**Background**

A supplier of drives needs an AC servomotor with a holding brake, to turn one axis of a robot or machine. Its customers are machine builders and their maintenance crews, who swap a failed motor on site. Sales are expected to be 20,000 a year. The maker machines, grinds, presses, winds and assembles in house. Its regular suppliers cover castings, forgings, extrusions, sheet metal, moulded plastics and rubber, powder metal, heat treatment, coatings, circuit boards, magnets and catalogue parts.

**Goals**

- 1 kW: 3.18 N m at 3000 rpm, and 11.6 N m peak.
- With the power off, hold 3.92 N m, with no more than 1 degree of rock either way. The brake holds a standing shaft, and stops a turning one only in an emergency.
- Report the shaft's angle to 17 bits, absolute within one turn.
- Let a damaged power cable be changed on site without opening the motor's housing.
- A pull, push or twist on a cable must not reach its connections.

**Constraints**

- Amplifier: 200 V three-phase, 5 A continuous, 15.5 A peak. Brake output: 24 V DC ±10%, 0.6 A. Encoder port: 5 V and one RS-485 pair.
- Cables: 6.5 mm (power and brake) and 5.6 mm (encoder).
- Mounting: 86 mm square flange, 80 h7 spigot 3 mm high, four M6 bolts on a 100 mm circle. The bolts are tightened from behind, past the motor.
- Shaft: 16 h6, standing out 35 mm, with a 5 x 5 x 25 key and an M5 thread in its end.
- Shaft loads: 390 N across at the middle of the key, 200 N along it either way.
- No more than 180 mm behind the mounting face, and 70 mm from the axis to the top of the cable entries.
- No more than 5 kg.
- IP67, except at the shaft's passage and the plugs on the cables' far ends.
- Surroundings of 0 to 40 °C.

---

**What the shaft and the supply ask**

3.18 N m at 314 rad/s is 1 kW. The 11.6 N m peak puts 1450 N on the key, at a radius of 8 mm. On a 13 mm core under the keyway it is 27 MPa of shear. Tripled by the keyway's notch that is 81 MPa, and plain C45 bears about 160 MPa in alternating torsion.

The 390 N acts 34.5 mm ahead of the front bearing's middle, and the bearings stand 129 mm apart. The front one therefore carries 390 x 163.5 / 129 = 494 N, and the rear one 104 N.

**Direct drive inside an 86 mm square**

A smaller motor behind a 4:1 reducer would turn at 12,000 rpm. With ten poles that is 1000 Hz in the iron, and the reducer adds play. Driven directly, the same ten poles need 250 Hz, which sheets of 0.35 mm suit. I drive directly.

The flange sets the width. An 80 mm stator leaves 3 mm of frame at the flats. Each corner has a 14 mm relief along the whole body, so that a long key reaches the bolts. An M6 cap head, 10 mm across, clears the hollow by 0.9 mm.

**Order along the shaft**

From the front come seal, bearing, rotor, brake, bearing and encoder. The brake could stand behind the rear bearing, but its lining dust would then share a room with the encoder. Ahead of it, the bracket's floor and a sealed bearing part the two.

One bearing must float. If the front one were fixed, about 129 mm of aluminium and steel would grow apart by 129 x 11e-6 x 60 = 0.09 mm for a 60 K rise, in an encoder gap of 0.5 mm. So the rear 6201 is clamped, and the front 6203 floats against a wave washer of 70 N. With 200 N of push, the rear retainer holds 270 N. Each of its three ears is a toe clamp, which puts about 170 N on an M2.5 screw, or 50 MPa. With 200 N of pull, up to 130 N goes from the shaft to the rear bearing through the encoder hub and its M3 screw.

**Winding twelve teeth from outside**

A one-piece stator would be wound through its slot mouths, and the needle's path takes room from the copper. I split the core. A star of twelve teeth, joined by 0.5 mm bridges at the bore, takes bobbins wound on a spindle, and a yoke is pressed over it. The bridges leak some flux, which is the price.

Each coil has 33 turns of 0.75 mm wire. Four in series make 0.92 ohm a phase, and on a stack of 73.5 mm an estimated 0.756 N m an ampere hot. Rated torque then takes 3.18 / 0.756 = 4.2 A, within the winding's rating of 4.6 A. The line voltage induced at 3000 rpm is 0.756 x 314 / √3 = 137 V, which leaves room under 200 V.

The peak torque sets the stack's length. At 15.5 A, before saturation, it gives 0.756 x 15.5 = 11.7 N m, where 70 mm would give 11.2 N m, 4% short.

The copper sheds 3 x 4.2² x 0.92 = 49 W cold, and more when hot. Filled epoxy carries heat from the coils to the iron, and the iron is shrunk into the frame by 0.09 mm. At 80 K above room temperature, about 0.07 mm of that is lost, so a 3 mm pin keys the yoke. Alone at peak it sees 11.6 / 0.04 = 290 N, or 41 MPa.

The rotor has ten neodymium magnets under a glass band, 0.6 mm from the bore. Each pulls outward with about 39 N at 3000 rpm.

**A brake that lets go at 21.6 V, hot**

A permanent-magnet brake has no play, but it opens only within a window of current. Here the current runs from 21.6 V on a 120 °C coil (0.29 A) to 26.4 V on one at 0 °C (0.54 A), so it could close again. Springs have no such upper limit.

Six springs of 50 N clamp a disc on two faces at a mean radius of 27 mm: 302 x 0.4 x 2 x 0.027 = 6.5 N m. The 3.92 N m holds down to a friction of 0.24. The magnet should pull 560 N across the new 0.2 mm gap and 345 N at the 0.3 mm wear limit, where the springs press with 292 N. These pulls are estimates to be tested.

The disc slides on a square hub, and the armature on three spacers. Their play lets the shaft rock 0.07/9.5 + 0.075/32.5 rad, or 0.55 degree each way.

**Seventeen bits next to a magnet**

A magnetic sensor on the shaft's end would be shorter, but would lie some 20 mm behind a brake magnet that switches. I use a glass disc with a lamp on one side and a photodiode array on the other. Shims in steps of 0.1 mm set its gap. The hub is clamped at any angle, and the zero is stored on test.

**Housings and seals**

An extruded body with a separate flange would put one more joint, and one more seal, between spigot and stator. Frame and flange are therefore one casting. The seats for stator and front bearing are bored in one clamping, and the spigot is turned on an arbor in the stator's seat. The frame's corner lobes are about 11 mm thick, too much for our supplier's pressure dies, so it is gravity-cast in A356. The lobes of bracket and cover are cored thinner, and both are pressure die-cast in A380.

O-rings squeezed by 20% seal both bracket spigots. A cord seals the terminal lid, and a gasket each cable outlet. The housing screws lie outside these seals.

The shaft's seal runs on the 16 mm shaft itself, and the step up to the 17 mm bearing lies behind it. A 17 mm seal would need the step in front, and leave only 30 of the 35 mm at 16 h6.

**Cables that can be changed**

A soldered power cable would mean opening the motor. Instead the power outlet is a plug: four M2 screws free it from a header in the lid. Its earth blade stands 1.5 mm above the pins, so earth makes first and breaks last. In each gland a rubber bush is squeezed by 17% between neck and cable, and the nut shuts a keyed ring of claws on the jacket. The bush is 3.7 mm long, so that its rubber fits its 4.4 mm chamber with the claws shut: on the power cable, 93 mm³ in 94. As long as the chamber, it would hold almost a fifth too much, and could stop the nut first. The encoder's cable plugs into its board, so changing it means taking the cover off.

**What 20,000 a year pays for**

That is 4.2 million sheets for the teeth alone, and 240,000 bobbins. Laminations come from progressive dies and are baked into packs. Plastics are moulded, the brake hub is sintered, and the castings are machined only at their seats, joints, openings and threads.

**Assembly and service**

1. Wind the coils, slide them on the star, press on the yoke, solder the connection board and pot the stator.
2. Build the rotor. Close the brake on a dummy hub and screw it into the bracket.
3. Slide the bracket over the hub on the bench, where the square can be seen, and fit the rear bearing and its retainer.
4. Pin the hot frame and shrink it on the stator. Fit header and lid, and solder the phases through the open rear end.
5. Lead in the rotor on a jig, plug in the brake, and screw down the bracket.
6. Fit encoder, cover and power outlet. Press in the seal over a thin sleeve, which carries its lip past the keyway, then fit the key, and test.

**Check against the brief**

- Rated torque and 5 A: 4.2 A by estimate. To be tested, with the winding's temperature at 40 °C, since the wire carries 9.5 A/mm².
- Peak torque: not shown. The estimate of 0.756 x 15.5 = 11.7 N m hot has only 1% to spare, and leaves out saturation and drag. Both must be worked out before release, and then tested. If they ask for a longer stack, 13.5 mm of length is free.
- Holding torque: 6.5 N m new and 6.3 N m at the wear limit, against 3.92, met at the lining's nominal friction. Its least friction, hot and worn, must be shown to stay above 0.25. Emergency stops from full speed: to be tested.
- Rock: 0.55 degree of the 1 allowed, and 0.98 if the hub's play doubles, met.
- Brake supply: 0.54 A at most, of 0.6 A, met. Release at 21.6 V hot: to be tested.
- Angle: 131,072 steps a turn, to be tested. The encoder port's 5 V and one RS-485 pair are all it uses, met. The amplifier must count whole turns.
- Shaft loads: met for strength, at 494 N on the front bearing, whose static rating is 4.75 kN, and about 25 MPa of bending at the shaft's step ahead of it. A notch factor of 3 makes that 75 MPa, against about 280 MPa for C45 in rotating bending. A pull of more than the washer's 70 N shifts the shaft forward by the rear bearing's end play, which widens the encoder's gap; its reading under 200 N of pull is to be tested.
- Mounting and bolt access: 86 mm flange, 79.98 mm spigot (80 h7 allows 79.97 to 80) 3 mm high, four 6.6 mm holes on 100 mm, and 0.9 mm beside each bolt's head, met.
- Shaft end: 16 h6 over all its 35 mm, with the 5 x 5 x 25 key and the M5 thread, met.
- Length 166.5 mm of 180, height 61.2 mm of 70: met.
- Mass: 4.5 kg of 5, met.
- Power cable: changed with four screws, met.
- IP67 and cable strain: to be tested, with each gland's seal and grip on the thickest and the thinnest cable. The bushes fill their chambers to within 1%, so a cable above its nominal size may still stop a nut before its claws are fully shut. The buyer must give both cables' tolerances, and the bushes be shortened to suit the thickest.
- No temperature sensor is fitted, so the amplifier must guard the winding by its current.

design.py (build123d, millimetres) builds the pieces and their assembly, and ends with product, the parts list, where each made piece names the folder of its shop programs. Its other words: bodies: what moves as one, the first standing still; joins: how the copies of a body hold; joints: a tree, each at 0 in the pose drawn; after: joints that move first; stops: copies that meet at the end of a range; springs: their two ends; cables: drawn only; order: each copy with the way it comes from, and how far; show: about six seconds of the product at work; part_of: the larger machine; yearly: how many are made in a year; spec: the ratings, loads, sizes and flows of such a product; drives: what moves each axis; tools: tool points with their payload. Part 1 of 3:

FILE: design.py
"""AC servomotor, 1 kW, 86 mm flange, with a 24 V holding brake and a 17-bit optical encoder."""
import math
from functools import cache
from types import SimpleNamespace as Sizes

from build123d import *


# Round pieces are built along Z, which runs rearward from the mounting face, with Y up.
# The lid and the outlets are built upright, with Y rearward.

# ---- Flange and frame
SIDE = 86
AXIS_H = SIDE / 2
FLANGE_T, FLANGE_R = 8, 7.5
BOLT_CIRCLE, BOLT_HOLE, BOLT_CSK = 100, 6.6, 7.6  # four M6 bolts
SPOT_D, SPOT_Z = 11.3, 6.8  # flat seats for their heads and ISO 7092 washers
SPIGOT_D, SPIGOT_H = 79.98, 3  # 80 h7, IEC 60072 pilot
RELIEF, RELIEF_R, EDGE_R = 14, 7.5, 3.5  # key clearance along each corner
FRAME_L = 115.5
RECESS_D, RECESS_Z = 76, 11.5
BOSS_D, STEP_D, STEP_Z = 40, 48, 2
RIB_W, RIB_Z = 8, -1.5
END_WALL_Z = 14.5  # inner face of the end wall
SEAT_BOSS_D = 46  # round each bearing
PAD_W, PAD_L, PAD_H, PAD_Z = 35, 34, 2, 97.5  # seat of the terminal lid
PAD_Y = SIDE / 2 + PAD_H
WINDOW_W, WINDOW_L, WINDOW_R, WINDOW_EDGE, WINDOW_Z = 9, 13, 2.5, 0.4, 103  # lead window under the lid
LID_SEAL = Sizes(w=14.4, l=28.8, r=4, cord=1.5, groove=2, deep=1.15)  # round all that goes through the pad; squeezed by 23%
EARTH_Z, PIN_Z, PAD_HOLE_L = 92.4, 86.8, 6
EARTH_SEAT = Sizes(d=6, slot=3, deep=0.5)  # a keyhole in the pad clocks the earth blade
TIE_A, TIE_B = 23.5, 37.5  # screws in the lobes of the section
STOCK, FRAME_STOCK = 0.5, 1.1  # left for machining on the pressure and the gravity die castings
LABELS = {"Rating label": (34, 20, 31), "Conformity label": (34, 15, 54.5)}  # length, height, middle above the floor
LABEL_Y, LABEL_T, LABEL_R = 56, 0.1, 1.5

# ---- Shaft, bearings and seal
SHAFT_D, SHAFT_OUT, SHAFT_STEP, STEP_L = 16, 35, 5, 1.5  # 16 h6 right through the seal; the step leads the front bearing on
SHAFT_TAP, SHAFT_TAP_L, SHAFT_CSK = 5, 12, 9.5
KEY_W, KEYWAY_T = 5, 3  # DIN 6885 A
KEY_L, KEY_Z = 25, -20.5
SEAL = Sizes(bore=16, od=35, w=7, seat=7.3)  # DIN 3760
FRONT = Sizes(bore=17, od=40, w=12, ring=24.4, pitch=29, ball=6.75, z=8)  # bearing 6203, floating
REAR = Sizes(bore=12, od=32, w=10, ring=18.4, pitch=22, ball=5.55, z=138)  # bearing 6201, fixed
WAVE = Sizes(od=39.6, id=33.2, t=0.5, high=1.9)  # 70 N at this height
SHIM = Sizes(od=39.9, id=28, t=0.3)  # DIN 988, keeps its crests off the aluminium
SEAT_FIT = 0.01  # k5
COLLAR_D, CORE_D, CORE_FIT = 23, 20, 0.04  # the rotor iron is pressed on a knurl
NECK_D, STUB_D, STUB_END = 16, 8, 154
FRONT_WAY_D, REAR_WAY_D = 30, 27  # bores of the bearing shoulders

# ---- Stator and rotor
SLOTS, POLES = 12, 10
SHEET, SHEETS, STACK_Z = 0.35, 210, 23  # 73.5 mm, which is also a whole number of the rotor's sheets
STACK_L = SHEET * SHEETS
CORE_SHEET = 0.5  # the rotor's flux is steady, so its sheets are thicker, and stiffer on the knurl
CORE_SHEETS = round(STACK_L / CORE_SHEET)
STACK_END = STACK_Z + STACK_L
STATOR_D, STATOR_BORE, SHRINK_FIT = 80, 47.2, 0.09
TOOTH_W, TIP_W, TIP_U, YOKE_U = 7, 9.8, 25, 35  # U runs along a tooth from the axis
BRIDGE, PUNCH_R = 0.5, 0.25  # the core is split: a star of teeth, bridged at the bore, is pressed into a yoke
DOVETAIL = Sizes(neck=4.4, head=5.4, deep=1.6, crown=3, fit=0.04, play=0.06)  # on the end of each tooth: tight on its crown, free on its flanks
PIN_D, PIN_L, NOTCH_W, NOTCH_U = 3, 6, 3.1, 38.5  # a pin guides the yoke in and keys it, since the hot frame loses most of its grip
# One seamless bobbin a tooth. From wire to iron round its cheeks is 2.5 mm at least, before potting
BOBBIN = Sizes(wall=0.9, end_wall=1.2, play=0.05, end_play=0.6, w=8.9, saddle=1.5, cheeks=(13.2, 18.1), over=5.5, draft=0.5)
BOBBIN_ROOT_R, BOBBIN_WINDOW_R = BOBBIN.wall / 2, 0.55  # at the foot of each cheek, and in the window, whose end play keeps them off the tooth's corners
COIL_U, COIL_BUILD = (26.03, 29, 33.97), (2.2, 3, 3)  # 33 turns of 0.75 wire in layers of 9, 9, 9 and 6: 0.92 ohm a phase, 0.756 N m an ampere hot
WIRE_D, COIL_END_U, COIL_END_V = 0.75, 31.4, 2.4  # where the coil's two ends rise
RING_OD, RING_ID, RING_T = 77, 49, 1.6  # connection board
RING_Z = STACK_END + BOBBIN.over
PHASE_R, PHASE_ANGLES = 27.2, {"U": 76, "V": 90, "W": 104}  # its pads for the header's leads
POTTING = Sizes(bore=48, front_d=73.2, rear_d=78.6, cover=1, collar=1.2, collar_gap=0.5, well=3.2)
POTTING_END = RING_Z + RING_T + POTTING.cover
ROTOR_D, BAND_T, FLAT_U, MAGNET_W, NIB_H = 46, 0.3, 19.5, 11.4, 0.7
BALANCE_D, BALANCE_T = 45, 1.5  # end rings, spotted to balance the rotor
COLLAR_END = STACK_Z - BALANCE_T

# ---- Brake
BRAKE_D, BRAKE_PILOT_D, BRAKE_BORE, BRAKE_L, BRAKE_SEAT = 72, 70, 18, 18, 136.5
BRAKE_Z = BRAKE_SEAT - BRAKE_L
# At 21.6 V and 120 C the coil has 379 ampere-turns, and the magnet pulls 560 N across the new gap, 445 N at 0.25 and 345 N at the wear limit of 0.3,
# where the springs press with 292 N
GROOVE_ID, GROOVE_OD, GROOVE_L = 35, 58, 13.3
RESIN_T, RESIN_Z = 0.25, 0.2  # round the coil, and below the pole face
BRAKE_CIRCLE = 65  # springs and screws
SPRING_ANGLES, SPACER_ANGLES, MOUNT_ANGLES = range(15, 360, 60), (45, 165, 285), (105, 225, 345)
SPRING = Sizes(od=5, wire=1, coils=9, free=17.05, pocket=5.3, depth=14)  # 50 N each
LEAD_SLOT_W, LEAD_SLOT_L, LEAD_NOTCH_D, LEAD_NOTCH_Y = 5, 6, 8, 36.5
BRAKE_TURN = 120  # its leads leave this far round from the top
BRAKE_SOCKET = Sizes(w=5, l=8, h=3.2, r=31.5, angle=128, pitch=1.25, deep=4.5, out=2.5)  # on the stator's potting
AIR_GAP, ARMATURE_T, DISC_T, PLATE_T = 0.2, 4.8, 3, 2.3  # spacers are graded to suit armature and disc, for a gap within 0.02
ARMATURE_Z = BRAKE_Z - AIR_GAP - ARMATURE_T
DISC_Z = ARMATURE_Z - DISC_T
PLATE_Z = DISC_Z - PLATE_T
SPACER_D, SPACER_BORE, SPACER_L, GUIDE_PLAY = 5.5, 3.2, BRAKE_Z - DISC_Z, 0.15
DISC_D, LINING_ID, DISC_WEB, DISC_BOSS_D, DISC_BOSS_L = 58, 50, 2.4, 38, 3  # holds 6.5 N m at the lining's friction of 0.4, and the 3.92 asked down to 0.24
PLATE_ID = 40
HUB = Sizes(af=24, r=2.5, bore=17, fit=0.02, z=100.5, l=12.5, play=0.14, key=10, screw=4, screw_l=5, screw_z=4)
HUB_LEAD_IN, HUB_LAND, DISC_LEAD_IN = 1, 0.2, 0.8  # all round the square, on hub and disc: together they catch 2 mm and 12 degrees

# ---- Rear bracket and cover
BAND_L, BAND_PART = 11, 5  # the bright band, and its parting line
PILOT_D, PILOT_L = 79.96, 5  # one into the frame, one into the cover
O_RING = Sizes(bore=77, cord=1.5, groove=77.6, w=2.1, at=(-2.4, BAND_L + 2.4))  # squeezed by 20%; tie and cover screws lie outside both
CUP_OD, CUP_ID, CUP_L = 77, 74, 24
TIE_CBORE, TIE_SEAT = 7.5, 6.5
PRY = Sizes(start=20, deep=1.5, l=5)  # notch in the band, for levering the cover off its O-ring
COVER_Z = FRAME_L + BAND_L
COVER_L, COVER_WALL, COVER_DRAFT = 16, 2.3, 1.5
BODY_L, DOME_D = 166.5, 56  # encoder dome
COVER_SEAT, COVER_CBORE, COVER_BREAK = 11, 6.2, 0.3  # the counterbores' mouths are chamfered
TOWER_X, TOWER_W, TOWER_END, TOWER_Y = 16, 22, 152.5, 43  # seat of the encoder outlet
TOWER_SLOT, TOWER_SLOT_L, TOWER_TAP_L = (9.4, 5, 2.2), 11, 5  # the slot passes the encoder's plug
SLEEVE = Sizes(fit=0.1, wall=0.5, l=11.5, out=0.8)  # keeps the encoder's leads off the slot's edges

# ---- Encoder
RETAINER_T, RETAINER_ID, RETAINER_D, RETAINER_CIRCLE = 1.5, 28, 32.8, 37.4
RETAINER_EAR_W, RETAINER_EAR_R, RETAINER_EAR_CORNER = 7.4, 22.5, 2
RETAINER_Z = REAR.z + REAR.w
REAR_PROUD = 0.2  # of its boss, so that the retainer clamps even the narrowest ring, which is 0.12 under
BASE_FOOT = 2  # the base stands on the boss itself, between the retainer's ears
ENCODER_Z = RETAINER_Z - REAR_PROUD + BASE_FOOT
ENCODER_D, ENCODER_TURN, POST_CIRCLE, POST_D = 46, 85, 39, 5.6
POST_ANGLES, RETAINER_ANGLES, PEG_ANGLES = (30, 150, 270), (90, 210, 330), (60, 240)
PEG = Sizes(lower=2.5, upper=2, play=0.05, l=2, post=3.2, hole_l=5)  # two pegs place the base on the bearing's boss, and the board on the base
BASE_T, BASE_ID, POST_H = 1.2, 19, 8
GAP_SHIM = Sizes(od=18, id=12.1, t=0.3)  # DIN 988, chosen from 0.1 to 0.6 in tenths to give the gap over the disc within 0.05
CODE_HUB_Z = RETAINER_Z + GAP_SHIM.t
CODE = Sizes(od=32, bore=12, t=1, z=CODE_HUB_Z + 6.5, track=13.5, gap=0.5)  # glass disc, centred on its tracks while the glue sets
CODE_HUB = Sizes(skirt=16, flange=18, bore=6.4, l=8, recess=12.3, recess_l=1.3)
LAMP = Sizes(d=4, h=3, lead_r=18.5, pitch=2, wire=0.45)
SENSOR = Sizes(w=5, t=1, reticle=4, reticle_t=0.5)
BOARD_T, BOARD_HOLE = 1.2, 7.5
BOARD_Z = ENCODER_Z + POST_H
SOCKET = Sizes(w=9.5, l=4.05, h=4.25, y=11, pitch=1.25)  # JST GH, five ways

# ---- Terminal lid, outlets and glands
LID_T, LID_WALL, LID_EAR = 3, 1.3, 1.5
LID_SCREW_X, LID_SCREW_Y, LID_POCKET = 14.8, 13.8, 5.4
LID_H = AXIS_H + PAD_Y  # its underside above the floor
WALL = 1.5  # of the outlets
GASKET_T, GASKET_GAP, GASKET_EAR = 1, 0.8, 1.2  # squeezed by 20% in a recess, between the solid feet of an outlet
POWER = Sizes(x=0, y=94, z=LID_H + LID_T, flange=(25, 20, 4), screws=(10.3, 7.7), front=-6.5, back=9, w=14, front_w=15.6, h=12.6,
              axis=6, thread=11, neck=7.4, cable=6.5, nut=14.2, nut_l=10.6, ribbed=8, flats=11.9, way=(10.4, 11.6), claw_out=0)
SIGNAL = Sizes(x=-TOWER_X, y=146.5, z=AXIS_H + TOWER_Y, flange=(22, 11, 3.7), screws=(8.7, 3.3), front=-4.5, back=5.5, w=12, h=13.3,
               axis=7.3, thread=10, neck=7, cable=5.6, nut=13, nut_l=12, ribbed=7.5, flats=10.9, claw_out=1)
NUT_RIBS, NUT_GAP, NUT_END, NUT_CORNER_R = 30, 0.3, 0.75, 2.2  # the flats take spanners of 12 and 11
HOOD_RIB = Sizes(w=1, l=1.6, h=0.6)  # on each roof, over the nut
GLAND_PITCH = 0.75  # hidden in the nuts; cut after moulding
BUSH_L, BUSH_FREE_L, BUSH_GRIP = 4.4, 3.7, 0.3  # length of its chamber with the claws shut, its own length, and how much its bore is under the cable
GLAND_ROOM, GLAND_MOUTH, GLAND_CONE = 0.95, 0.55, 30  # round the cable, in the neck and in the nut's mouth
# The nut's cone shuts a ring of claws into the jacket, against pull, push and twist; two lugs key the ring in the neck
CLAW = Sizes(count=6, slit=1, play=0.1, bite=0.25, base=1.2, lug=1.4, notch=1.5)
WAY_R = 1.5  # corners of the power leads' way
# The power outlet is a plug: its insert mates with a header that the lid holds. Y is measured as on the outlet
CONTACTS = Sizes(pitch=3.3, rows=(2.3, 5.6), d=1, l=5)  # brake in front, phases behind
HEADER = Sizes(w=10, front=0.7, back=6.8, ears=11.8, ear_y=(1, 6), ear_t=1.2, notch=(3.6, 2.6), tail=(8.4, 4, 3.5))
INSERT = Sizes(front=-0.2, h=10.3, fit=0.02, rib=0.9)
TAG = Sizes(ring=5.5, t=0.5, w=2.8, bend=3.6, high=10)  # earth blade, DIN 46244; it stands above the pins, so it makes first and breaks last
LOCK = Sizes(od=5.6, id=3.1, t=1)  # its lock washer
PLUG_L = 24  # on the far end of each cable
PLUG_GRIP = 0.02  # a side, of the brake's and the encoder's plug in their sockets

THREADS = {2: (0.4, 1.6), 2.5: (0.45, 2.05), 3: (0.5, 2.5), 4: (0.7, 3.3), 5: (0.8, 4.2)}  # pitch, tap drill
CLEAR = {2: 2.2, 2.5: 2.7, 3: 3.4, 4: 4.5}
UP = (Align.CENTER, Align.CENTER, Align.MIN)


def slope(degrees):
    return math.tan(math.radians(degrees))


def polar(r, degrees):
    return r * math.cos(math.radians(degrees)), r * math.sin(math.radians(degrees))


def circle_of(d, angles, turn=0):
    return [polar(d / 2, a + turn) for a in angles]


def corners(x, y):
    return [(x, y), (-x, y), (-x, -y), (x, -y)]


def turned(points, degrees):
    """The points of an outline, turned about the origin."""
    c, s = polar(1, degrees)
    return [(p[0] * c - p[1] * s, p[0] * s + p[1] * c, *p[2:]) for p in points]


def outline(points, plane=Plane.XY):
    """A face through (a, b) or (a, b, corner radius)."""
    with BuildSketch(plane) as sketch:
        with BuildLine():
            Polyline(*[p[:2] for p in points], close=True)
        make_face()
        for radius in sorted({p[2] for p in points if len(p) > 2}):
            places = [p[:2] for p in points if p[2:] == (radius,)]
            fillet([v for v in sketch.vertices() if any(math.dist(p, (v.X, v.Y)) < 0.001 for p in places)], radius)
    return sketch.sketch


def section(points):
    """Half a section through (radius, z), to be revolved about Z."""
    return outline(points, Plane.XZ)


def about_axis(profile):
    """An open profile, closed along the axis."""
    return section([(0, profile[0][1]), *profile, (0, profile[-1][1])])


def lobes(inset=0):
    """The body's section: a square with a relief in each corner."""
    flat, step = SIDE / 2 - inset, SIDE / 2 - RELIEF - inset
    quarter = [(flat, step, EDGE_R - inset), (step, step, RELIEF_R + inset), (step, flat, EDGE_R - inset)]
    return [p for k in range(4) for p in turned(quarter, 90 * k)]


def drafted(points, z0, z1, degrees):
    """An outline from z0 to z1, narrowing by a draft."""
    with BuildPart() as prism:
        extrude(outline(points, Plane.XY.offset(z0)), abs(z1 - z0), dir=(0, 0, z1 - z0))
        draft(prism.faces().filter_by(Axis.Z, reverse=True), Plane((0, 0, z0), z_dir=(0, 0, z1 - z0)), degrees)
    return prism.part


def drill_depth(d, depth):
    return depth + 1.75 * THREADS[d][0]


def tapped(d, depth):
    """A blind tapped hole that runs from z = 0 toward -z."""
    core, deep = THREADS[d][1] / 2, drill_depth(d, depth)
    with BuildPart() as hole:
        revolve(section([(0, 0), (d / 2, 0), (d / 2, -depth), (core, -depth), (core, -deep), (0, -deep - core / slope(70))]), Axis.Z)
    return hole.part


def top_plane(y):
    """Looks down on a housing at height y; its coordinates are (-x, z) of the housing."""
    return Plane((0, y, 0), x_dir=(-1, 0, 0), z_dir=(0, 1, 0))


def way_y(o):
    """Middle of an outlet's hood, and of the opening under it."""
    return (o.front + o.back) / 2


TIE_HOLES, COVER_HOLES = corners(TIE_A, TIE_B), corners(TIE_B, TIE_A)
BOLT_HOLES = circle_of(BOLT_CIRCLE, range(45, 360, 90))
LID_HOLES = [(x, PAD_Z + y) for x, y in corners(LID_SCREW_X, LID_SCREW_Y)]
POWER_HOLES = [(x, POWER.y + y) for x, y in corners(*POWER.screws)]
SIGNAL_HOLES = [(SIGNAL.x + x, SIGNAL.y + y - COVER_Z) for x, y in corners(*SIGNAL.screws)]
TIE_TAP_L, PAD_TAP_L, BOSS_TAP_L, STUB_TAP_L = 11, 4.1, 7, 9

# ================================================================ Housings

FRONT_SHOULDER = FRONT.z - WAVE.high - SHIM.t
FRONT_BOSS_END = FRONT.z + FRONT.w + 0.5
SEAL_FLOOR = SEAL.seat - SPIGOT_H
# Bored from the rear in one clamping: the stator's seat and the front bearing's seat
STATOR_SEAT = [(STATOR_D / 2 + 0.5, FRAME_L), (STATOR_D / 2, FRAME_L - 1), (STATOR_D / 2, STACK_Z), (STATOR_D / 2 - 1.5, STACK_Z), (STATOR_D / 2 - 1.5, STACK_Z - 2)]
FRONT_SEAT = [(FRONT.od / 2 + 0.5, FRONT_BOSS_END), (FRONT.od / 2, FRONT_BOSS_END - 0.5), (FRONT.od / 2, FRONT_SHOULDER), (FRONT_WAY_D / 2, FRONT_SHOULDER)]
# Turned from the front, on an arbor in the finished stator seat: the seal's bore, then spigot and mounting face
SEAL_SEAT = [(SEAL.od / 2 + 0.3, -SPIGOT_H), (SEAL.od / 2, -SPIGOT_H + 0.8), (SEAL.od / 2, SEAL_FLOOR), (FRONT_WAY_D / 2, SEAL_FLOOR)]
SPIGOT = [(SPIGOT_D / 2 - 0.3, -SPIGOT_H), (SPIGOT_D / 2, -SPIGOT_H + 0.3), (SPIGOT_D / 2, 0)]


def face_recess():
    """The four pockets between the ribs of the flange."""
    top = -SPIGOT_H - FRAME_STOCK
    with BuildPart() as recess:
        revolve(section([(BOSS_D / 2 - 0.1, top), (BOSS_D / 2 + 0.2, STEP_Z, 0.8), (STEP_D / 2, STEP_Z, 0.8), (STEP_D / 2 + 0.5, RECESS_Z, 1),
                         (RECESS_D / 2 - 0.8, RECESS_Z, 2.5), (RECESS_D / 2, top)]), Axis.Z)
        foot = RIB_W / 2 + (RECESS_Z + 1 - RIB_Z) * slope(3)
        for angle in (45, 135):
            across = Plane.XZ.rotated((0, 0, angle))
            extrude(outline([(-RIB_W / 2, RIB_Z, 0.5), (RIB_W / 2, RIB_Z, 0.5), (foot, RECESS_Z + 1), (-foot, RECESS_Z + 1)], across), RECESS_D, both=True, mode=Mode.SUBTRACT)
    return recess.part


def frame_core():
    """The room that the long core of the die leaves."""
    mouth, seat, way = (d / 2 - FRAME_STOCK for d in (STATOR_D, FRONT.od, FRONT_WAY_D))
    end, shoulder = FRAME_L + FRAME_STOCK, FRONT_SHOULDER + FRAME_STOCK
    with BuildPart() as core:
        revolve(about_axis([(mouth, end), (mouth - (end - END_WALL_Z) * slope(1), END_WALL_Z, 1.5), (SEAT_BOSS_D / 2 + 0.4, END_WALL_Z, 1.5), (SEAT_BOSS_D / 2, FRONT_BOSS_END, 0.5),
                            (seat, FRONT_BOSS_END), (seat - 0.7, shoulder, 1.5), (way, shoulder), (way - 0.4, 0, 2)]), Axis.Z)
    return core.part


@cache
def frame_casting():
    """A web closes the seal's bore, to carry the riser."""
    top, face = -SPIGOT_H - FRAME_STOCK, -FRAME_STOCK
    with BuildPart() as casting:
        with BuildSketch(Plane.XY.offset(face)):
            RectangleRounded(SIDE, SIDE, FLANGE_R)
        extrude(amount=FLANGE_T + 3)
        fall = 15 * slope(2)  # the flange's back is drafted for the side cores
        revolve(about_axis([(BOLT_CIRCLE / 2 + 15, face), (BOLT_CIRCLE / 2 + 15, FLANGE_T - fall), (BOLT_CIRCLE / 2 - 15, FLANGE_T + fall)]), Axis.Z, mode=Mode.INTERSECT)
        extrude(outline(lobes(), Plane.XY.offset(face)), FRAME_L + 2 * FRAME_STOCK, dir=(0, 0, 1))
        revolve(about_axis([(SPIGOT_D / 2 + FRAME_STOCK, top), (SPIGOT_D / 2 + FRAME_STOCK + 0.2, face)]), Axis.Z)
        with BuildSketch(top_plane(SIDE / 2)):
            with Locations((0, PAD_Z)):
                RectangleRounded(PAD_W + 0.5, PAD_L + 0.5, 2)
        extrude(amount=PAD_H + FRAME_STOCK, taper=8)
        add(face_recess(), mode=Mode.SUBTRACT)
        add(frame_core(), mode=Mode.SUBTRACT)
    return casting.part


def make_frame():
    with BuildPart() as frame:
        add(frame_casting())
        split(bisect_by=top_plane(PAD_Y), keep=Keep.BOTTOM)
        revolve(about_axis([(SIDE, FRAME_L + 2), (SIDE, FRAME_L), *STATOR_SEAT]), Axis.Z, mode=Mode.SUBTRACT)
        revolve(about_axis([*FRONT_SEAT, *SEAL_SEAT[::-1], *SPIGOT, (SIDE, 0), (SIDE, -SPIGOT_H - 2)]), Axis.Z, mode=Mode.SUBTRACT)
        with BuildSketch(top_plane(PAD_Y)):
            with Locations((0, WINDOW_Z)):
                RectangleRounded(WINDOW_W, WINDOW_L, WINDOW_R)
        extrude(amount=-PAD_HOLE_L, mode=Mode.SUBTRACT)
        chamfer(frame.faces().sort_by(Axis.Y)[-1].inner_wires()[0].edges(), WINDOW_EDGE)
        with BuildSketch(top_plane(PAD_Y)):  # groove for the lid's seal
            with Locations((0, PAD_Z)):
                for grow, mode in ((LID_SEAL.groove, Mode.ADD), (-LID_SEAL.groove, Mode.SUBTRACT)):
                    RectangleRounded(LID_SEAL.w + grow, LID_SEAL.l + grow, LID_SEAL.r + grow / 2, mode=mode)
        extrude(amount=-LID_SEAL.deep, mode=Mode.SUBTRACT)
        with Locations(Plane.YX):
            with Locations(*BOLT_HOLES):
                CounterSinkHole(BOLT_HOLE / 2, BOLT_CSK / 2, FLANGE_T + 1, 90)
        with Locations(*[(x, y, SPOT_Z) for x, y in BOLT_HOLES]):
            Cylinder(SPOT_D / 2, FLANGE_T + 0.7 - SPOT_Z, align=UP, mode=Mode.SUBTRACT)
        with Locations(*[(x, y, FRAME_L) for x, y in TIE_HOLES]):
            add(tapped(4, TIE_TAP_L), mode=Mode.SUBTRACT)
        with Locations(top_plane(PAD_Y)):
            with Locations(*LID_HOLES, *POWER_HOLES):  # blind, since they lie outside the seal
                add(tapped(2, PAD_TAP_L), mode=Mode.SUBTRACT)
            with Locations((0, EARTH_Z)):
                Hole(1.5, PAD_HOLE_L)
            with Locations((0, PIN_Z)):
                Hole(PIN_D / 2, PAD_HOLE_L)
        with BuildSketch(top_plane(PAD_Y)):
            with Locations((0, EARTH_Z)):
                Circle(EARTH_SEAT.d / 2)
                Rectangle(EARTH_SEAT.slot, WINDOW_Z - EARTH_Z, align=(Align.CENTER, Align.MIN))
        extrude(amount=-EARTH_SEAT.deep, mode=Mode.SUBTRACT)
    return frame.part


CUP_FLOOR, REAR_SHOULDER = BRAKE_SEAT - FRAME_L, REAR.z - FRAME_L
BOSS_END = RETAINER_Z - REAR_PROUD - FRAME_L
BRAKE_PILOT_L = 2
PILOT = [(PILOT_D / 2 - 0.4, -PILOT_L), (PILOT_D / 2, -PILOT_L + 0.8), (PILOT_D / 2, 0)]
PILOT_END = BAND_L + PILOT_L
COVER_PILOT = [(PILOT_D / 2 - 0.8, PILOT_END + 0.8), (PILOT_D / 2, PILOT_END - 0.8), (PILOT_D / 2, BAND_L)]
BRAKE_PILOT = [(BRAKE_PILOT_D / 2 + 0.3, CUP_FLOOR - BRAKE_PILOT_L), (BRAKE_PILOT_D / 2, CUP_FLOOR - BRAKE_PILOT_L + 0.3), (BRAKE_PILOT_D / 2, CUP_FLOOR), (REAR_WAY_D / 2, CUP_FLOOR)]
REAR_SEAT = [(REAR.od / 2 + 0.4, BOSS_END), (REAR.od / 2, BOSS_END - 0.4), (REAR.od / 2, REAR_SHOULDER), (REAR_WAY_D / 2, REAR_SHOULDER)]
MOUNT_HOLES = circle_of(BRAKE_CIRCLE, MOUNT_ANGLES)
BOSS_HOLES = circle_of(POST_CIRCLE, POST_ANGLES, ENCODER_TURN) + circle_of(RETAINER_CIRCLE, RETAINER_ANGLES, ENCODER_TURN)
PEG_HOLES = circle_of(POST_CIRCLE, PEG_ANGLES, ENCODER_TURN)
CSK_M3 = 6.8
LOBE_POCKET_D, LOBE_POCKET_L = 6, 4  # cored out of the lobes


def bracket_rooms():
    """What the front and the rear half of the die hollow out."""
    top, ledge, parting = -PILOT_L - STOCK, CUP_FLOOR - BRAKE_PILOT_L, REAR_SHOULDER + STOCK
    way, seat = REAR_WAY_D / 2 - 0.4, REAR.od / 2 - 0.4
    with BuildPart() as front:
        revolve(about_axis([(CUP_ID / 2, top), (CUP_ID / 2 - (ledge - top) * slope(1.5), ledge, 0.5), (BRAKE_PILOT_D / 2 - 0.4, ledge), (BRAKE_PILOT_D / 2 - 0.55, CUP_FLOOR - STOCK, 0.6),
                            (way, CUP_FLOOR - STOCK), (way - 0.2, parting)]), Axis.Z)
        with BuildSketch(Plane.XY.offset(-STOCK)):  # under the cover screws
            with Locations(*COVER_HOLES):
                Circle(LOBE_POCKET_D / 2)
        extrude(amount=LOBE_POCKET_L + STOCK, taper=5)
    with BuildPart() as rear:
        revolve(about_axis([(seat, BOSS_END + STOCK), (seat - 0.4, parting, 0.6)]), Axis.Z)
        with BuildSketch(Plane.XY.offset(BAND_L + STOCK)):
            with Locations(*TIE_HOLES):
                Circle(TIE_CBORE / 2 - 0.3)
        extrude(amount=TIE_SEAT - BAND_L, taper=4)
        with BuildSketch(Plane.XY.offset(BAND_L - PRY.l)):
            with PolarLocations(0, 2):
                with Locations((SIDE / 2 - PRY.deep, -PRY.start)):
                    RectangleRounded(4, 12, 0.8, align=(Align.MIN, Align.MAX))
        extrude(amount=PRY.l + STOCK, taper=-3)
    return front.part, rear.part


@cache
def bracket_casting():
    with BuildPart() as casting:
        add([drafted(lobes(), BAND_PART, z, 1.2) for z in (-STOCK, BAND_L + STOCK)])
        revolve(about_axis([(PILOT_D / 2 + 0.4, -PILOT_L - STOCK), (PILOT_D / 2 + 0.6, -STOCK, 0.6), (PILOT_D / 2 + 2, -STOCK), (PILOT_D / 2 + 2, BAND_L + STOCK),
                            (PILOT_D / 2 + 0.55, BAND_L + STOCK, 0.5), (PILOT_D / 2 + 0.4, PILOT_END), (CUP_OD / 2, PILOT_END, 0.5), (CUP_OD / 2 - 0.25, CUP_L, 2),
                            (SEAT_BOSS_D / 2 + 0.3, CUP_L, 1), (SEAT_BOSS_D / 2, BOSS_END + STOCK)]), Axis.Z)
        add(bracket_rooms(), mode=Mode.SUBTRACT)
    return casting.part


def make_rear_bracket():
    with BuildPart() as bracket:
        add(bracket_casting())
        revolve(about_axis([*PILOT, (SIDE, 0), (SIDE, -PILOT_L - 1)]), Axis.Z, mode=Mode.SUBTRACT)
        revolve(about_axis([(SIDE, BOSS_END + 1), (SIDE, BOSS_END), *REAR_SEAT, *BRAKE_PILOT[::-1]]), Axis.Z, mode=Mode.SUBTRACT)
        revolve(section([*COVER_PILOT, (SIDE, BAND_L), (SIDE, PILOT_END + 0.8)]), Axis.Z, mode=Mode.SUBTRACT)
        with BuildSketch(*[Plane.XY.offset(z) for z in O_RING.at]):
            Circle(PILOT_D / 2 + 1)
            Circle(O_RING.groove / 2, mode=Mode.SUBTRACT)
        extrude(amount=O_RING.w / 2, both=True, mode=Mode.SUBTRACT)
        with Locations(*[(x, y, BAND_L) for x, y in TIE_HOLES]):
            CounterBoreHole(CLEAR[4] / 2, TIE_CBORE / 2, BAND_L - TIE_SEAT, BAND_L)
        with Locations(*[(x, y, BAND_L) for x, y in COVER_HOLES]):
            Hole(1.5, BAND_L - LOBE_POCKET_L)
        with Locations(*[(x, y, CUP_L) for x, y in MOUNT_HOLES]):
            CounterSinkHole(CLEAR[3] / 2, CSK_M3 / 2, CUP_L - CUP_FLOOR, 90)
        with Locations(*[(x, y, BOSS_END) for x, y in BOSS_HOLES]):
            add(tapped(2.5, BOSS_TAP_L), mode=Mode.SUBTRACT)
        with Locations(*[(x, y, BOSS_END) for x, y in PEG_HOLES]):
            CounterSinkHole(PEG.lower / 2, PEG.lower / 2 + 0.3, PEG.hole_l, 90)
    return bracket.part


# The cover's z = 0 is its joint with the bracket
DOME_L, TOWER_L = BODY_L - COVER_Z, TOWER_END - COVER_Z
TOWER_HOLE_Z = SIGNAL.y + way_y(SIGNAL) - COVER_Z
COVER_BORE = [(STATOR_D / 2 + 0.5, 0), (STATOR_D / 2, 1), (STATOR_D / 2, PILOT_L + 0.5)]  # for the bracket's pilot and O-ring
TOWER_ROOM = [(7, 8, 2), (21.2, 8, 2), (21.2, 32.5, 2), (14.5, 35.8, 2), (7, 35.8, 1.5)]
TOWER_POCKET = [(22.8, 23, 1), (25.5, 23, 1), (25.5, 35.8, 1), (22.8, 35.8, 1)]  # cored from behind


def cover_room():
    """The hollow of the cover."""
    deep, mouth, inner = COVER_L - COVER_WALL, STATOR_D / 2 - 0.4, DOME_D / 2 - COVER_WALL
    with BuildPart() as room:
        revolve(about_axis([(mouth, -STOCK), (mouth - 0.35, deep, 1), (inner + 0.1, deep), (inner - 0.7, DOME_L - COVER_WALL + 0.3, 1.5)]), Axis.Z)
        add(drafted(TOWER_ROOM, deep - 1, TOWER_L - COVER_WALL, 2))
        with Locations(*[(x, y, -STOCK) for x, y in TIE_HOLES]):  # cored out of the lobes
            Cone(2.8, 2.3, deep - 1, align=UP)
        with Locations(*[(x, y, -STOCK) for x, y in COVER_HOLES]):  # cored leads for the drill
            Cone(1.55, 1.25, 8, align=UP)
    return room.part


def cover_skin():
    with BuildPart() as skin:
        add(drafted(lobes(), -STOCK, COVER_L, COVER_DRAFT))
        fillet(skin.faces().sort_by(Axis.Z)[-1].edges(), 0.8)
        revolve(about_axis([(DOME_D / 2, COVER_L), (DOME_D / 2 - (DOME_L - COVER_L) * slope(COVER_DRAFT), DOME_L, 3)]), Axis.Z)
        with BuildSketch(Plane.XY.offset(-STOCK)):
            with Locations((TOWER_X, 0)):
                Rectangle(TOWER_W + 1, TOWER_Y + 0.8, align=(Align.CENTER, Align.MIN))
            fillet(vertices().group_by(Axis.Y)[-1], 1.2)
        extrude(amount=TOWER_L + STOCK, taper=1.2)
    return skin.part


@cache
def cover_casting():
    with BuildPart() as casting:
        add(cover_skin())
        add([cover_room(), drafted(TOWER_POCKET, TOWER_L, COVER_L, 2)], mode=Mode.SUBTRACT)
        with Locations(*[(x, y, COVER_SEAT + STOCK) for x, y in COVER_HOLES]):
            Cone(COVER_CBORE / 2 - 0.6, COVER_CBORE / 2 - 0.3, COVER_L - COVER_SEAT, align=UP, mode=Mode.SUBTRACT)
    return casting.part


def make_rear_cover():
    with BuildPart() as cover:
        add(cover_casting())
        split(bisect_by=Plane.XY)
        revolve(about_axis(COVER_BORE), Axis.Z, mode=Mode.SUBTRACT)
        split(bisect_by=top_plane(TOWER_Y), keep=Keep.BOTTOM)  # the outlet's seat
        with Locations(*[(x, y, COVER_L) for x, y in COVER_HOLES]):
            CounterBoreHole(CLEAR[3] / 2, COVER_CBORE / 2, COVER_L - COVER_SEAT, COVER_L)
            CounterSinkHole(COVER_CBORE / 2, COVER_CBORE / 2 + COVER_BREAK, COVER_L - COVER_SEAT, 90)
        with Locations(top_plane(TOWER_Y)):
            with Locations(*SIGNAL_HOLES):
                add(tapped(2, TOWER_TAP_L), mode=Mode.SUBTRACT)
        with BuildSketch(top_plane(TOWER_Y)):
            with Locations((SIGNAL.x, TOWER_HOLE_Z)):
                RectangleRounded(*TOWER_SLOT)
        extrude(amount=-TOWER_SLOT_L, mode=Mode.SUBTRACT)
    return cover.part


def sleeve_outline(inset=0):
    grow = SLEEVE.fit - inset
    return [size + k * grow for size, k in zip(TOWER_SLOT, (2, 2, 1))]


def make_lead_sleeve():
    """Round sleeving, pressed oval by the slot."""
    with BuildPart() as sleeve:
        with BuildSketch():
            RectangleRounded(*sleeve_outline())
            RectangleRounded(*sleeve_outline(SLEEVE.wall), mode=Mode.SUBTRACT)
        extrude(amount=SLEEVE.l)
    return sleeve.part


def make_label(name):
    with BuildPart() as label:
        with BuildSketch():
            RectangleRounded(*LABELS[name][:2], LABEL_R)
        extrude(amount=LABEL_T)
    return label.part


def make_rating_label():
    return make_label("Rating label")


def make_conformity_label():
    return make_label("Conformity label")


# ================================================================ Shaft and rotor

HUB_END, HUB_KEY_Z = HUB.z + HUB.l, HUB.z + HUB.l / 2
FRONT_END = FRONT.z + FRONT.w
STUB_Z = RETAINER_Z + 1  # the rear journal also carries the encoder's shim
# Journals as ground: diameter, from
JOURNALS = {"output": (SHAFT_D - 0.005, -SHAFT_OUT, SHAFT_STEP), "front": (FRONT.bore + SEAT_FIT, SHAFT_STEP, FRONT_END),
            "hub": (HUB.bore + HUB.fit, HUB.z, HUB_END), "rear": (REAR.bore + SEAT_FIT, REAR.z, STUB_Z), "stub": (STUB_D - 0.02, STUB_Z, STUB_END)}
STUB_CSK = 4.6  # 60 degree centre


def shaft_profile(stock=0):
    """Radius and z from the output end to the encoder end, with stock on the journals."""
    output, front, hub, rear, stub = (d / 2 + stock for d, _, _ in JOURNALS.values())
    collar, core, neck = COLLAR_D / 2, (CORE_D + CORE_FIT) / 2, NECK_D / 2
    return [(output - 0.6 - stock, -SHAFT_OUT), (output, -SHAFT_OUT + 0.6 + stock), (output, SHAFT_STEP), (front, SHAFT_STEP + STEP_L), (front, FRONT_END),
            (collar - 0.3, FRONT_END), (collar, FRONT_END + 0.3), (collar, COLLAR_END), (core, COLLAR_END), (core, HUB.z - 1), (core - 0.4, HUB.z),
            (hub, HUB.z), (hub, HUB_END - 1), (neck, HUB_END), (neck, REAR.z - 0.3), (neck - 0.3, REAR.z),
            (rear, REAR.z), (rear, STUB_Z - 0.5 - stock), (rear - 0.5 - stock, STUB_Z), (stub, STUB_Z), (stub, STUB_END - 0.4 - stock), (stub - 0.4 - stock, STUB_END)]


def make_shaft():
    with BuildPart() as shaft:
        revolve(about_axis(shaft_profile()), Axis.Z)
        with Locations(Plane.YX.offset(SHAFT_OUT)):
            add(tapped(SHAFT_TAP, SHAFT_TAP_L), mode=Mode.SUBTRACT)
            CounterSinkHole(SHAFT_TAP / 2, SHAFT_CSK / 2, 4, 90)
        with Locations((0, 0, STUB_END)):
            add(tapped(3, STUB_TAP_L), mode=Mode.SUBTRACT)
            CounterSinkHole(1.5, STUB_CSK / 2, 3, 60)
        for d, z, length in ((SHAFT_D, KEY_Z, KEY_L), (HUB.bore, HUB_KEY_Z, HUB.key)):
            with BuildSketch(top_plane(d / 2 - KEYWAY_T)):
                with Locations((0, z)):
                    SlotOverall(length, KEY_W, rotation=90)
            extrude(amount=KEY_W, mode=Mode.SUBTRACT)
    return shaft.part


def rotor_outline():
    """Ten flats, with a nib between each two that places the magnets."""
    half = MAGNET_W / 2 + 0.05
    pole = [(FLAT_U + NIB_H, -half, 0.2), (FLAT_U, -half), (FLAT_U, half), (FLAT_U + NIB_H, half, 0.2)]
    return [p for k in range(POLES) for p in turned(pole, 360 / POLES * k)]


def make_rotor_lamination():
    with BuildPart() as sheet:
        with BuildSketch():
            add(outline(rotor_outline()))
            Circle(CORE_D / 2, mode=Mode.SUBTRACT)
        extrude(amount=CORE_SHEET)
    return sheet.part


def make_magnet():
    with BuildPart() as magnet:
        with BuildSketch():
            Circle(ROTOR_D / 2 - BAND_T)
            with Locations((FLAT_U, 0)):
                Rectangle(ROTOR_D, MAGNET_W, align=(Align.MIN, Align.CENTER), mode=Mode.INTERSECT)
        extrude(amount=STACK_L)
    return magnet.part


def make_tube(od, bore, length):
    with BuildPart() as tube:
        with BuildSketch():
            Circle(od / 2)
            Circle(bore / 2, mode=Mode.SUBTRACT)
        extrude(amount=length)
    return tube.part


def make_balance_ring():
    return make_tube(BALANCE_D, CORE_D, BALANCE_T)


def make_magnet_band():
    return make_tube(ROTOR_D, ROTOR_D - 2 * BAND_T, STACK_L)


# ================================================================ Stator

HALF_SLOT = 180 / SLOTS
TEETH = [2 * HALF_SLOT * k for k in range(SLOTS)]


def dovetail(fit=0, play=0):
    """The end of the tooth on the X axis. It is crowned about the motor's axis, and centres the star in the yoke."""
    neck, head, r = (DOVETAIL.neck - play) / 2, (DOVETAIL.head - play) / 2, YOKE_U + DOVETAIL.deep + fit / 2
    apex = r * math.hypot(1, slope(DOVETAIL.crown))
    end = apex - head * slope(DOVETAIL.crown)
    return [(YOKE_U, -neck, PUNCH_R), (end, -head, PUNCH_R), (apex, 0, r), (end, head, PUNCH_R), (YOKE_U, neck, PUNCH_R)]


def star_outline():
    """Twelve teeth that are open outward, so that wound bobbins slide on."""
    mouth = turned([(TIP_U, TIP_W / 2)], -HALF_SLOT)[0][1]
    flank = [(YOKE_U, TOOTH_W / 2, 2 * PUNCH_R), (TIP_U, TOOTH_W / 2), (TIP_U, TIP_W / 2, PUNCH_R), *turned([(STATOR_BORE / 2 + BRIDGE, mouth, PUNCH_R)], HALF_SLOT)]
    tooth = [*[(p[0], -p[1], *p[2:]) for p in flank[::-1]], *dovetail(DOVETAIL.fit, DOVETAIL.play), *flank]
    return [p for a in TEETH for p in turned(tooth, a)]


def yoke_outline():
    """The inside of the yoke: a flat with a dovetail groove for each tooth."""
    return [p for a in TEETH for p in turned([*dovetail(), (YOKE_U, YOKE_U * slope(HALF_SLOT))], a)]


NOTCH = [(-NOTCH_W / 2, NOTCH_U, 0.2), (NOTCH_W / 2, NOTCH_U, 0.2), (NOTCH_W / 2, STATOR_D / 2 + 0.5), (-NOTCH_W / 2, STATOR_D / 2 + 0.5)]  # behind the top tooth


def make_tooth_lamination():
    with BuildPart() as sheet:
        with BuildSketch():
            add(outline(star_outline()))
            Circle(STATOR_BORE / 2, mode=Mode.SUBTRACT)
        extrude(amount=SHEET)
    return sheet.part


def make_stator_lamination():
    """The yoke."""
    with BuildPart() as sheet:
        with BuildSketch():
            Circle((STATOR_D + SHRINK_FIT) / 2)
            add([outline(yoke_outline()), outline(NOTCH)], mode=Mode.SUBTRACT)
        extrude(amount=SHEET)
    return sheet.part


# A bobbin and its coil lie along X, with z = 0 in the middle of the stack
STACK_MID = STACK_Z + STACK_L / 2
BOBBIN_U = (TIP_U + BOBBIN.play, YOKE_U - BOBBIN.play)
BOBBIN_L, BARREL_L = STACK_L + 2 * BOBBIN.over, STACK_L + 2 * (BOBBIN.end_play + BOBBIN.end_wall)


def bobbin_window():
    """The room for the tooth, wider at the end where it enters."""
    deep = BOBBIN_U[1] - BOBBIN_U[0]
    with BuildPart() as window:
        with BuildSketch(Plane.YZ.offset(BOBBIN_U[0])):
            RectangleRounded(TOOTH_W + BOBBIN.play + 2 * deep * slope(BOBBIN.draft), STACK_L + 2 * BOBBIN.end_play, BOBBIN_WINDOW_R)
        extrude(amount=deep, taper=BOBBIN.draft)
    return window.part


def barrel_edges(part):
    """The edges that run round the barrel, at both ends of the wire's channel."""
    edges = part.edges().filter_by_position(Axis.X, BOBBIN_U[0] + BOBBIN.wall, BOBBIN_U[1] - BOBBIN.wall)
    for axis, size in ((Axis.Y, BOBBIN.w), (Axis.Z, BARREL_L)):
        edges = edges.filter_by_position(axis, -size / 2 - 0.01, size / 2 + 0.01)
    return edges.filter_by(Axis.X, reverse=True)


def make_bobbin():
    with BuildPart() as bobbin:
        with BuildSketch(Plane.YZ.offset(BOBBIN_U[0])):
            RectangleRounded(BOBBIN.w, BARREL_L, BOBBIN.saddle)
        extrude(amount=BOBBIN_U[1] - BOBBIN_U[0])
        for u, way, width in zip(BOBBIN_U, (1, -1), BOBBIN.cheeks):  # cheeks, drafted on the wire's side
            edge, crown = u + way * BOBBIN.wall, u + way * (BOBBIN.wall + width / 2 * slope(BOBBIN.draft))
            extrude(outline([(u, -width / 2), (edge, -width / 2), (crown, 0), (edge, width / 2), (u, width / 2)]), BOBBIN_L / 2, both=True)
        fillet(barrel_edges(bobbin), BOBBIN_ROOT_R)
        add(bobbin_window(), mode=Mode.SUBTRACT)
    return bobbin.part


def coil_pack():
    with BuildPart() as pack:
        for u, build in zip(COIL_U, COIL_BUILD):
            with BuildSketch(Plane.YZ.offset(u)):
                RectangleRounded(BOBBIN.w + 2 * build, BARREL_L + 2 * build, BOBBIN.saddle + build)
        loft(ruled=True)
        with BuildSketch(Plane.XY.offset(BARREL_L / 2 + 1)):  # each end is folded double
            with Locations(*[(COIL_END_U, v) for v in (-COIL_END_V, COIL_END_V)]):
                SlotOverall(2 * WIRE_D, WIRE_D)
        extrude(amount=RING_Z + RING_T + 0.5 - STACK_MID - BARREL_L / 2 - 1)
    return pack.part


def make_coil():
    """Wound on its bobbin on a spindle, with its two ends."""
    with BuildPart() as coil:
        add(coil_pack())
        with BuildSketch(Plane.YZ):
            RectangleRounded(BOBBIN.w, BARREL_L, BOBBIN.saddle)
        extrude(amount=STATOR_D / 2, mode=Mode.SUBTRACT)
        fillet(barrel_edges(coil), BOBBIN_ROOT_R)
    return coil.part


def make_stator_potting():
    """Filled epoxy, cast under vacuum round the coils and their board. Its collar fences the leads off from the brake's hub."""
    bore, front, rear, nose = POTTING.bore / 2, POTTING.front_d / 2, POTTING.rear_d / 2, STACK_Z - BOBBIN.over - POTTING.cover
    collar, fence = bore + POTTING.collar, PLATE_Z - POTTING.collar_gap
    flank = turned([(u, BOBBIN.w / 2 + build) for u, build in zip(COIL_U, COIL_BUILD)], -HALF_SLOT)
    with BuildPart() as winding:
        add(coil_pack())
        for (u0, u1), width in zip(((BOBBIN_U[0], COIL_U[0]), (COIL_U[-1], BOBBIN_U[1])), BOBBIN.cheeks):
            with Locations(((u0 + u1) / 2, 0)):
                Box(u1 - u0, width, BOBBIN_L)
    with BuildPart() as resin:
        revolve(section([(bore, nose), (front, nose, 1), (front, STACK_Z), (bore, STACK_Z)]), Axis.Z)
        revolve(section([(bore, STACK_END), (rear, STACK_END), (rear, POTTING_END, 1), (collar, POTTING_END), (collar, fence), (bore, fence)]), Axis.Z)
        with Locations((0, 0, STACK_MID)):
            with PolarLocations(0, SLOTS):
                add(winding.part, mode=Mode.SUBTRACT)
        between = outline(flank + [(x, -y) for x, y in flank[::-1]])
        with BuildSketch(Plane.XY.offset(STACK_Z)):  # it parts each coil from the next, all along the slot
            with PolarLocations(0, SLOTS, HALF_SLOT):
                add(between)
        extrude(amount=STACK_L, dir=(0, 0, 1))
        with Locations((0, 0, RING_Z)):
            add(make_tube(RING_OD, RING_ID, RING_T), mode=Mode.SUBTRACT)
        with Locations(*[(x, y, RING_Z + RING_T) for x, y in circle_of(2 * PHASE_R, PHASE_ANGLES.values())]):  # the three pads stay open
            Cylinder(POTTING.well / 2, POTTING.cover, align=UP, mode=Mode.SUBTRACT)
    return resin.part


COIL_ENDS = [turned([(COIL_END_U, -COIL_END_V), (COIL_END_U, COIL_END_V)], a) for a in TEETH]
COIL_HOLE, PHASE_HOLE = 1.6, 1.5


def make_connection_board():
    with BuildPart() as board:
        add(make_tube(RING_OD, RING_ID, RING_T))
        with Locations(*[p for ends in COIL_ENDS for p in ends]):
            Hole(COIL_HOLE / 2)
        with Locations(*circle_of(2 * PHASE_R, PHASE_ANGLES.values())):
            Hole(PHASE_HOLE / 2)
    return board.part


# ================================================================ Brake

BRAKE_FIT = 0.15  # in the bracket's pilot
BRAKE_STEP = BRAKE_L - BRAKE_PILOT_L - 0.8  # where its turned pilot begins


def make_brake_body():
    """z = 0 is the pole face."""
    r, bore = (BRAKE_PILOT_D - BRAKE_FIT) / 2, BRAKE_BORE / 2
    with BuildPart() as body:
        revolve(section([(bore, 0), (GROOVE_ID / 2, 0), (GROOVE_ID / 2, GROOVE_L), (GROOVE_OD / 2, GROOVE_L), (GROOVE_OD / 2, 0), (BRAKE_D / 2, 0),
                         (BRAKE_D / 2, BRAKE_STEP), (r, BRAKE_STEP), (r, BRAKE_L - 0.5), (r - 0.5, BRAKE_L), (bore, BRAKE_L)]), Axis.Z)
        with Locations(*circle_of(BRAKE_CIRCLE, SPRING_ANGLES)):
            Cylinder(SPRING.pocket / 2, SPRING.depth, align=UP, mode=Mode.SUBTRACT)
        with Locations(*circle_of(BRAKE_CIRCLE, SPACER_ANGLES + MOUNT_ANGLES)):
            Hole(1.5)
        with Locations((0, BRAKE_CIRCLE / 2)):  # way out for the coil's leads
            Box(LEAD_SLOT_W, 12, LEAD_SLOT_L, align=UP, mode=Mode.SUBTRACT)
    return body.part


BRAKE_COIL_Z = RESIN_Z + RESIN_T


def make_brake_coil():
    """Self-bonding wire, wound on a mandrel, baked and taped; it stands on the groove's floor."""
    return make_tube(GROOVE_OD - 2 * RESIN_T, GROOVE_ID + 2 * RESIN_T, GROOVE_L - BRAKE_COIL_Z)


def make_brake_potting():
    """Epoxy over and round the coil; z = 0 is the pole face."""
    inner, outer = GROOVE_ID / 2, GROOVE_OD / 2
    with BuildPart() as resin:
        revolve(section([(inner, RESIN_Z), (outer, RESIN_Z), (outer, GROOVE_L), (outer - RESIN_T, GROOVE_L), (outer - RESIN_T, BRAKE_COIL_Z),
                         (inner + RESIN_T, BRAKE_COIL_Z), (inner + RESIN_T, GROOVE_L), (inner, GROOVE_L)]), Axis.Z)
        with Locations((0, outer, BRAKE_COIL_Z)):
            Box(LEAD_SLOT_W, 2, LEAD_SLOT_L - BRAKE_COIL_Z, align=UP, mode=Mode.SUBTRACT)
    return resin.part


def make_brake_spring():
    return make_tube(SPRING.od, SPRING.od - 2 * SPRING.wire, SPRING.depth + AIR_GAP)

def make_armature():
    with BuildPart() as armature:
        with BuildSketch():
            Circle(BRAKE_D / 2)
            Circle(BRAKE_BORE / 2, mode=Mode.SUBTRACT)
            with PolarLocations(BRAKE_CIRCLE / 2 + 4, 3, SPACER_ANGLES[0]):  # it slides on the spacers
                SlotCenterToCenter(8, SPACER_D + GUIDE_PLAY, mode=Mode.SUBTRACT)
            with Locations((0, LEAD_NOTCH_Y)):
                Circle(LEAD_NOTCH_D / 2, mode=Mode.SUBTRACT)
        extrude(amount=ARMATURE_T)
    return armature.part


def make_brake_plate():
    with BuildPart() as plate:
        with BuildSketch():
            Circle(BRAKE_D / 2)
            Circle(PLATE_ID / 2, mode=Mode.SUBTRACT)
            with Locations(*circle_of(BRAKE_CIRCLE, SPACER_ANGLES)):
                Circle(CLEAR[3] / 2, mode=Mode.SUBTRACT)
            with Locations((0, LEAD_NOTCH_Y)):
                Circle(LEAD_NOTCH_D / 2, mode=Mode.SUBTRACT)
        extrude(amount=PLATE_T)
    return plate.part


def make_brake_spacer():
    return make_tube(SPACER_D, SPACER_BORE, SPACER_L)


def friction_disc(stock):
    """With stock on both linings; its boss reaches into the fixed plate."""
    web, r, lining, boss = (DISC_T - DISC_WEB) / 2, DISC_D / 2, LINING_ID / 2, DISC_BOSS_D / 2
    with BuildPart() as disc:
        revolve(about_axis([(boss - 0.2, -DISC_BOSS_L), (boss, web), (lining - 0.5, web), (lining + stock, -stock), (r - 0.1, -stock), (r, DISC_T / 2),
                            (r - 0.1, DISC_T + stock), (lining + stock, DISC_T + stock), (lining - 0.5, DISC_T - web)]), Axis.Z)
        extrude(hub_square(HUB.play / 2), DISC_T + DISC_BOSS_L, both=True, mode=Mode.SUBTRACT)
        extrude(hub_square(HUB.play / 2 + DISC_LEAD_IN, -DISC_BOSS_L), DISC_LEAD_IN, taper=45, mode=Mode.SUBTRACT)
    return disc.part


def make_friction_disc():
    return friction_disc(0)


def hub_hole(bore):
    """The brake hub's bore with its keyway, DIN 6885."""
    with BuildSketch() as hole:
        Circle(bore / 2)
        Rectangle(KEY_W + 0.03, HUB.bore / 2 + 2.3, align=(Align.CENTER, Align.MIN))
    return hole.sketch


def hub_square(grow=0, z=0):
    with BuildSketch(Plane.XY.offset(z)) as square:
        RectangleRounded(HUB.af + 2 * grow, HUB.af + 2 * grow, HUB.r + grow, rotation=45)
    return square.sketch


HUB_CORNER = (HUB.af / 2 - HUB.r) * math.sqrt(2) + HUB.r


def hub_blank():
    """Its nose leads the friction disc on."""
    with BuildPart() as blank:
        extrude(hub_square(), HUB.l - HUB_LEAD_IN)
        extrude(hub_square(-HUB_LAND, HUB.l - HUB_LEAD_IN), HUB_LEAD_IN, taper=45)
    return blank.part


def make_brake_hub():
    with BuildPart() as hub:
        add(hub_blank())
        extrude(hub_hole(HUB.bore), HUB.l, mode=Mode.SUBTRACT)
        with Locations(Plane((HUB_CORNER, 0, HUB.screw_z), z_dir=(1, 0, 0))):  # for the set screw
            Hole(HUB.screw / 2, HUB_CORNER)
    return hub.part


def make_brake_plug(play=0):
    """Two ways, with a keying rib; it goes in along -Y."""
    s = BRAKE_SOCKET
    with BuildPart() as plug:
        with Locations((0, s.l / 2 + (s.out - s.deep) / 2, 0.5 - play)):
            Box(s.w - 1.2 + 2 * play, s.deep + s.out + 2 * play, 1.8 + 2 * play, align=UP)
            Box(1 + 2 * play, s.deep + s.out + 2 * play, 2.2 + 2 * play, align=UP)
    return plug.part


def make_brake_socket():
    with BuildPart() as socket:
        Box(BRAKE_SOCKET.w, BRAKE_SOCKET.l, BRAKE_SOCKET.h, align=UP)
        add(make_brake_plug(-PLUG_GRIP), mode=Mode.SUBTRACT)
    return socket.part


# ================================================================ Encoder

POSTS, RETAINER_HOLES, PEGS = circle_of(POST_CIRCLE, POST_ANGLES), circle_of(RETAINER_CIRCLE, RETAINER_ANGLES), circle_of(POST_CIRCLE, PEG_ANGLES)
LAMP_HOLES = [(-LAMP.lead_r, y * LAMP.pitch / 2) for y in (-1, 1)]


def make_bearing_retainer():
    """Each ear is a toe clamp: its tip comes down on the boss, and its root on the bearing."""
    with BuildPart() as retainer:
        with BuildSketch():
            Circle(RETAINER_D / 2)
            with PolarLocations(0, len(RETAINER_ANGLES), RETAINER_ANGLES[0]):
                RectangleRounded(RETAINER_EAR_R, RETAINER_EAR_W, RETAINER_EAR_CORNER, align=(Align.MIN, Align.CENTER))
            Circle(RETAINER_ID / 2, mode=Mode.SUBTRACT)
        extrude(amount=RETAINER_T)
        with Locations(*RETAINER_HOLES):
            Hole(CLEAR[2.5] / 2)
    return retainer.part


def make_encoder_base():
    r, rim = ENCODER_D / 2, POST_H - 1.5
    with BuildPart() as base:
        revolve(section([(BASE_ID / 2, 0), (r, 0), (r - 0.1, rim), (r - 1.3, rim), (r - 1.4, BASE_T), (BASE_ID / 2 + 0.05, BASE_T)]), Axis.Z)
        with Locations(*POSTS):
            Cone(POST_D / 2, POST_D / 2 - 0.15, POST_H, align=UP)
            Cone(CLEAR[2.5] / 2, CLEAR[2.5] / 2 + 0.1, POST_H, align=UP, mode=Mode.SUBTRACT)
        with Locations(*[(x, y, -BASE_FOOT) for x, y in POSTS]):  # feet
            Cone(POST_D / 2 - 0.1, POST_D / 2 - 0.05, BASE_FOOT, align=UP)
            Cone(CLEAR[2.5] / 2 + 0.03, CLEAR[2.5] / 2, BASE_FOOT, align=UP, mode=Mode.SUBTRACT)
        lower, upper, low, high = (PEG.lower - PEG.play) / 2, (PEG.upper - PEG.play) / 2, -BASE_FOOT - PEG.l, POST_H + BOARD_T + 0.4
        with BuildPart(mode=Mode.PRIVATE) as peg:
            revolve(about_axis([(lower - 0.3, low), (lower, low + 0.4), (lower, 0), (PEG.post / 2, 0), (PEG.post / 2 - 0.15, POST_H - 0.3), (upper, POST_H - 0.3),
                                (upper, high - 0.4), (upper - 0.3, high)]), Axis.Z)
        with Locations(*PEGS):
            add(peg.part)
        with Locations(*RETAINER_HOLES):  # clear of the retainer's screw heads
            Cone(2.6, 2.65, BASE_T, align=UP, mode=Mode.SUBTRACT)
        with Locations((-CODE.track, 0, BASE_T)):  # seat of the lamp
            Cone(LAMP.d / 2 + 1.2, LAMP.d / 2 + 1.15, 1.2, align=UP)
            Cone(LAMP.d / 2 + 0.03, LAMP.d / 2 + 0.06, 1.2, align=UP, mode=Mode.SUBTRACT)
    return base.part


CODE_SEAT = CODE.z - CODE_HUB_Z
CODE_HUB_PROFILE = [(CODE_HUB.skirt / 2 - 0.3, 0), (CODE_HUB.skirt / 2, 0.3), (CODE_HUB.skirt / 2, CODE_SEAT - 1.5), (CODE_HUB.flange / 2, CODE_SEAT - 1.5), (CODE_HUB.flange / 2, CODE_SEAT),
                    (CODE.bore / 2 - 0.03, CODE_SEAT), (CODE.bore / 2 - 0.03, CODE_HUB.l - 0.3), (CODE.bore / 2 - 0.33, CODE_HUB.l)]
CODE_HUB_BORE = [(CODE_HUB.recess / 2, 0), (CODE_HUB.recess / 2, CODE_HUB.recess_l), (STUB_D / 2 + 0.3, CODE_HUB.recess_l), (STUB_D / 2, CODE_HUB.recess_l + 0.3),
                 (STUB_D / 2, CODE_HUB.bore), (CLEAR[3] / 2, CODE_HUB.bore)]


def make_encoder_hub():
    """Its skirt clamps the shim and the rear bearing's inner ring."""
    with BuildPart() as hub:
        revolve(section([*CODE_HUB_PROFILE, (CLEAR[3] / 2, CODE_HUB.l), *CODE_HUB_BORE[::-1]]), Axis.Z)
    return hub.part


def make_code_disc():
    return make_tube(CODE.od, CODE.bore, CODE.t)


def make_lamp():
    """Infrared emitter with its lens; the leads pass the disc's rim and rise to the board."""
    top, bend = POST_H - BASE_T + BOARD_T + 0.6, 1.7
    with BuildPart() as lamp:
        revolve(about_axis([(LAMP.d / 2, 0), (LAMP.d / 2, LAMP.h, 0.9)]), Axis.Z)
        for x, y in LAMP_HOLES:
            with BuildLine() as lead:
                FilletPolyline((0, y, bend), (x + CODE.track, y, bend), (x + CODE.track, y, top), radius=0.8)
            with BuildSketch(Plane(lead.line @ 0, z_dir=lead.line % 0)):
                Circle(LAMP.wire / 2)
            sweep(path=lead.line)
    return lamp.part


def make_block(w, l, h):
    with BuildPart() as block:
        Box(w, l, h, align=UP)
    return block.part
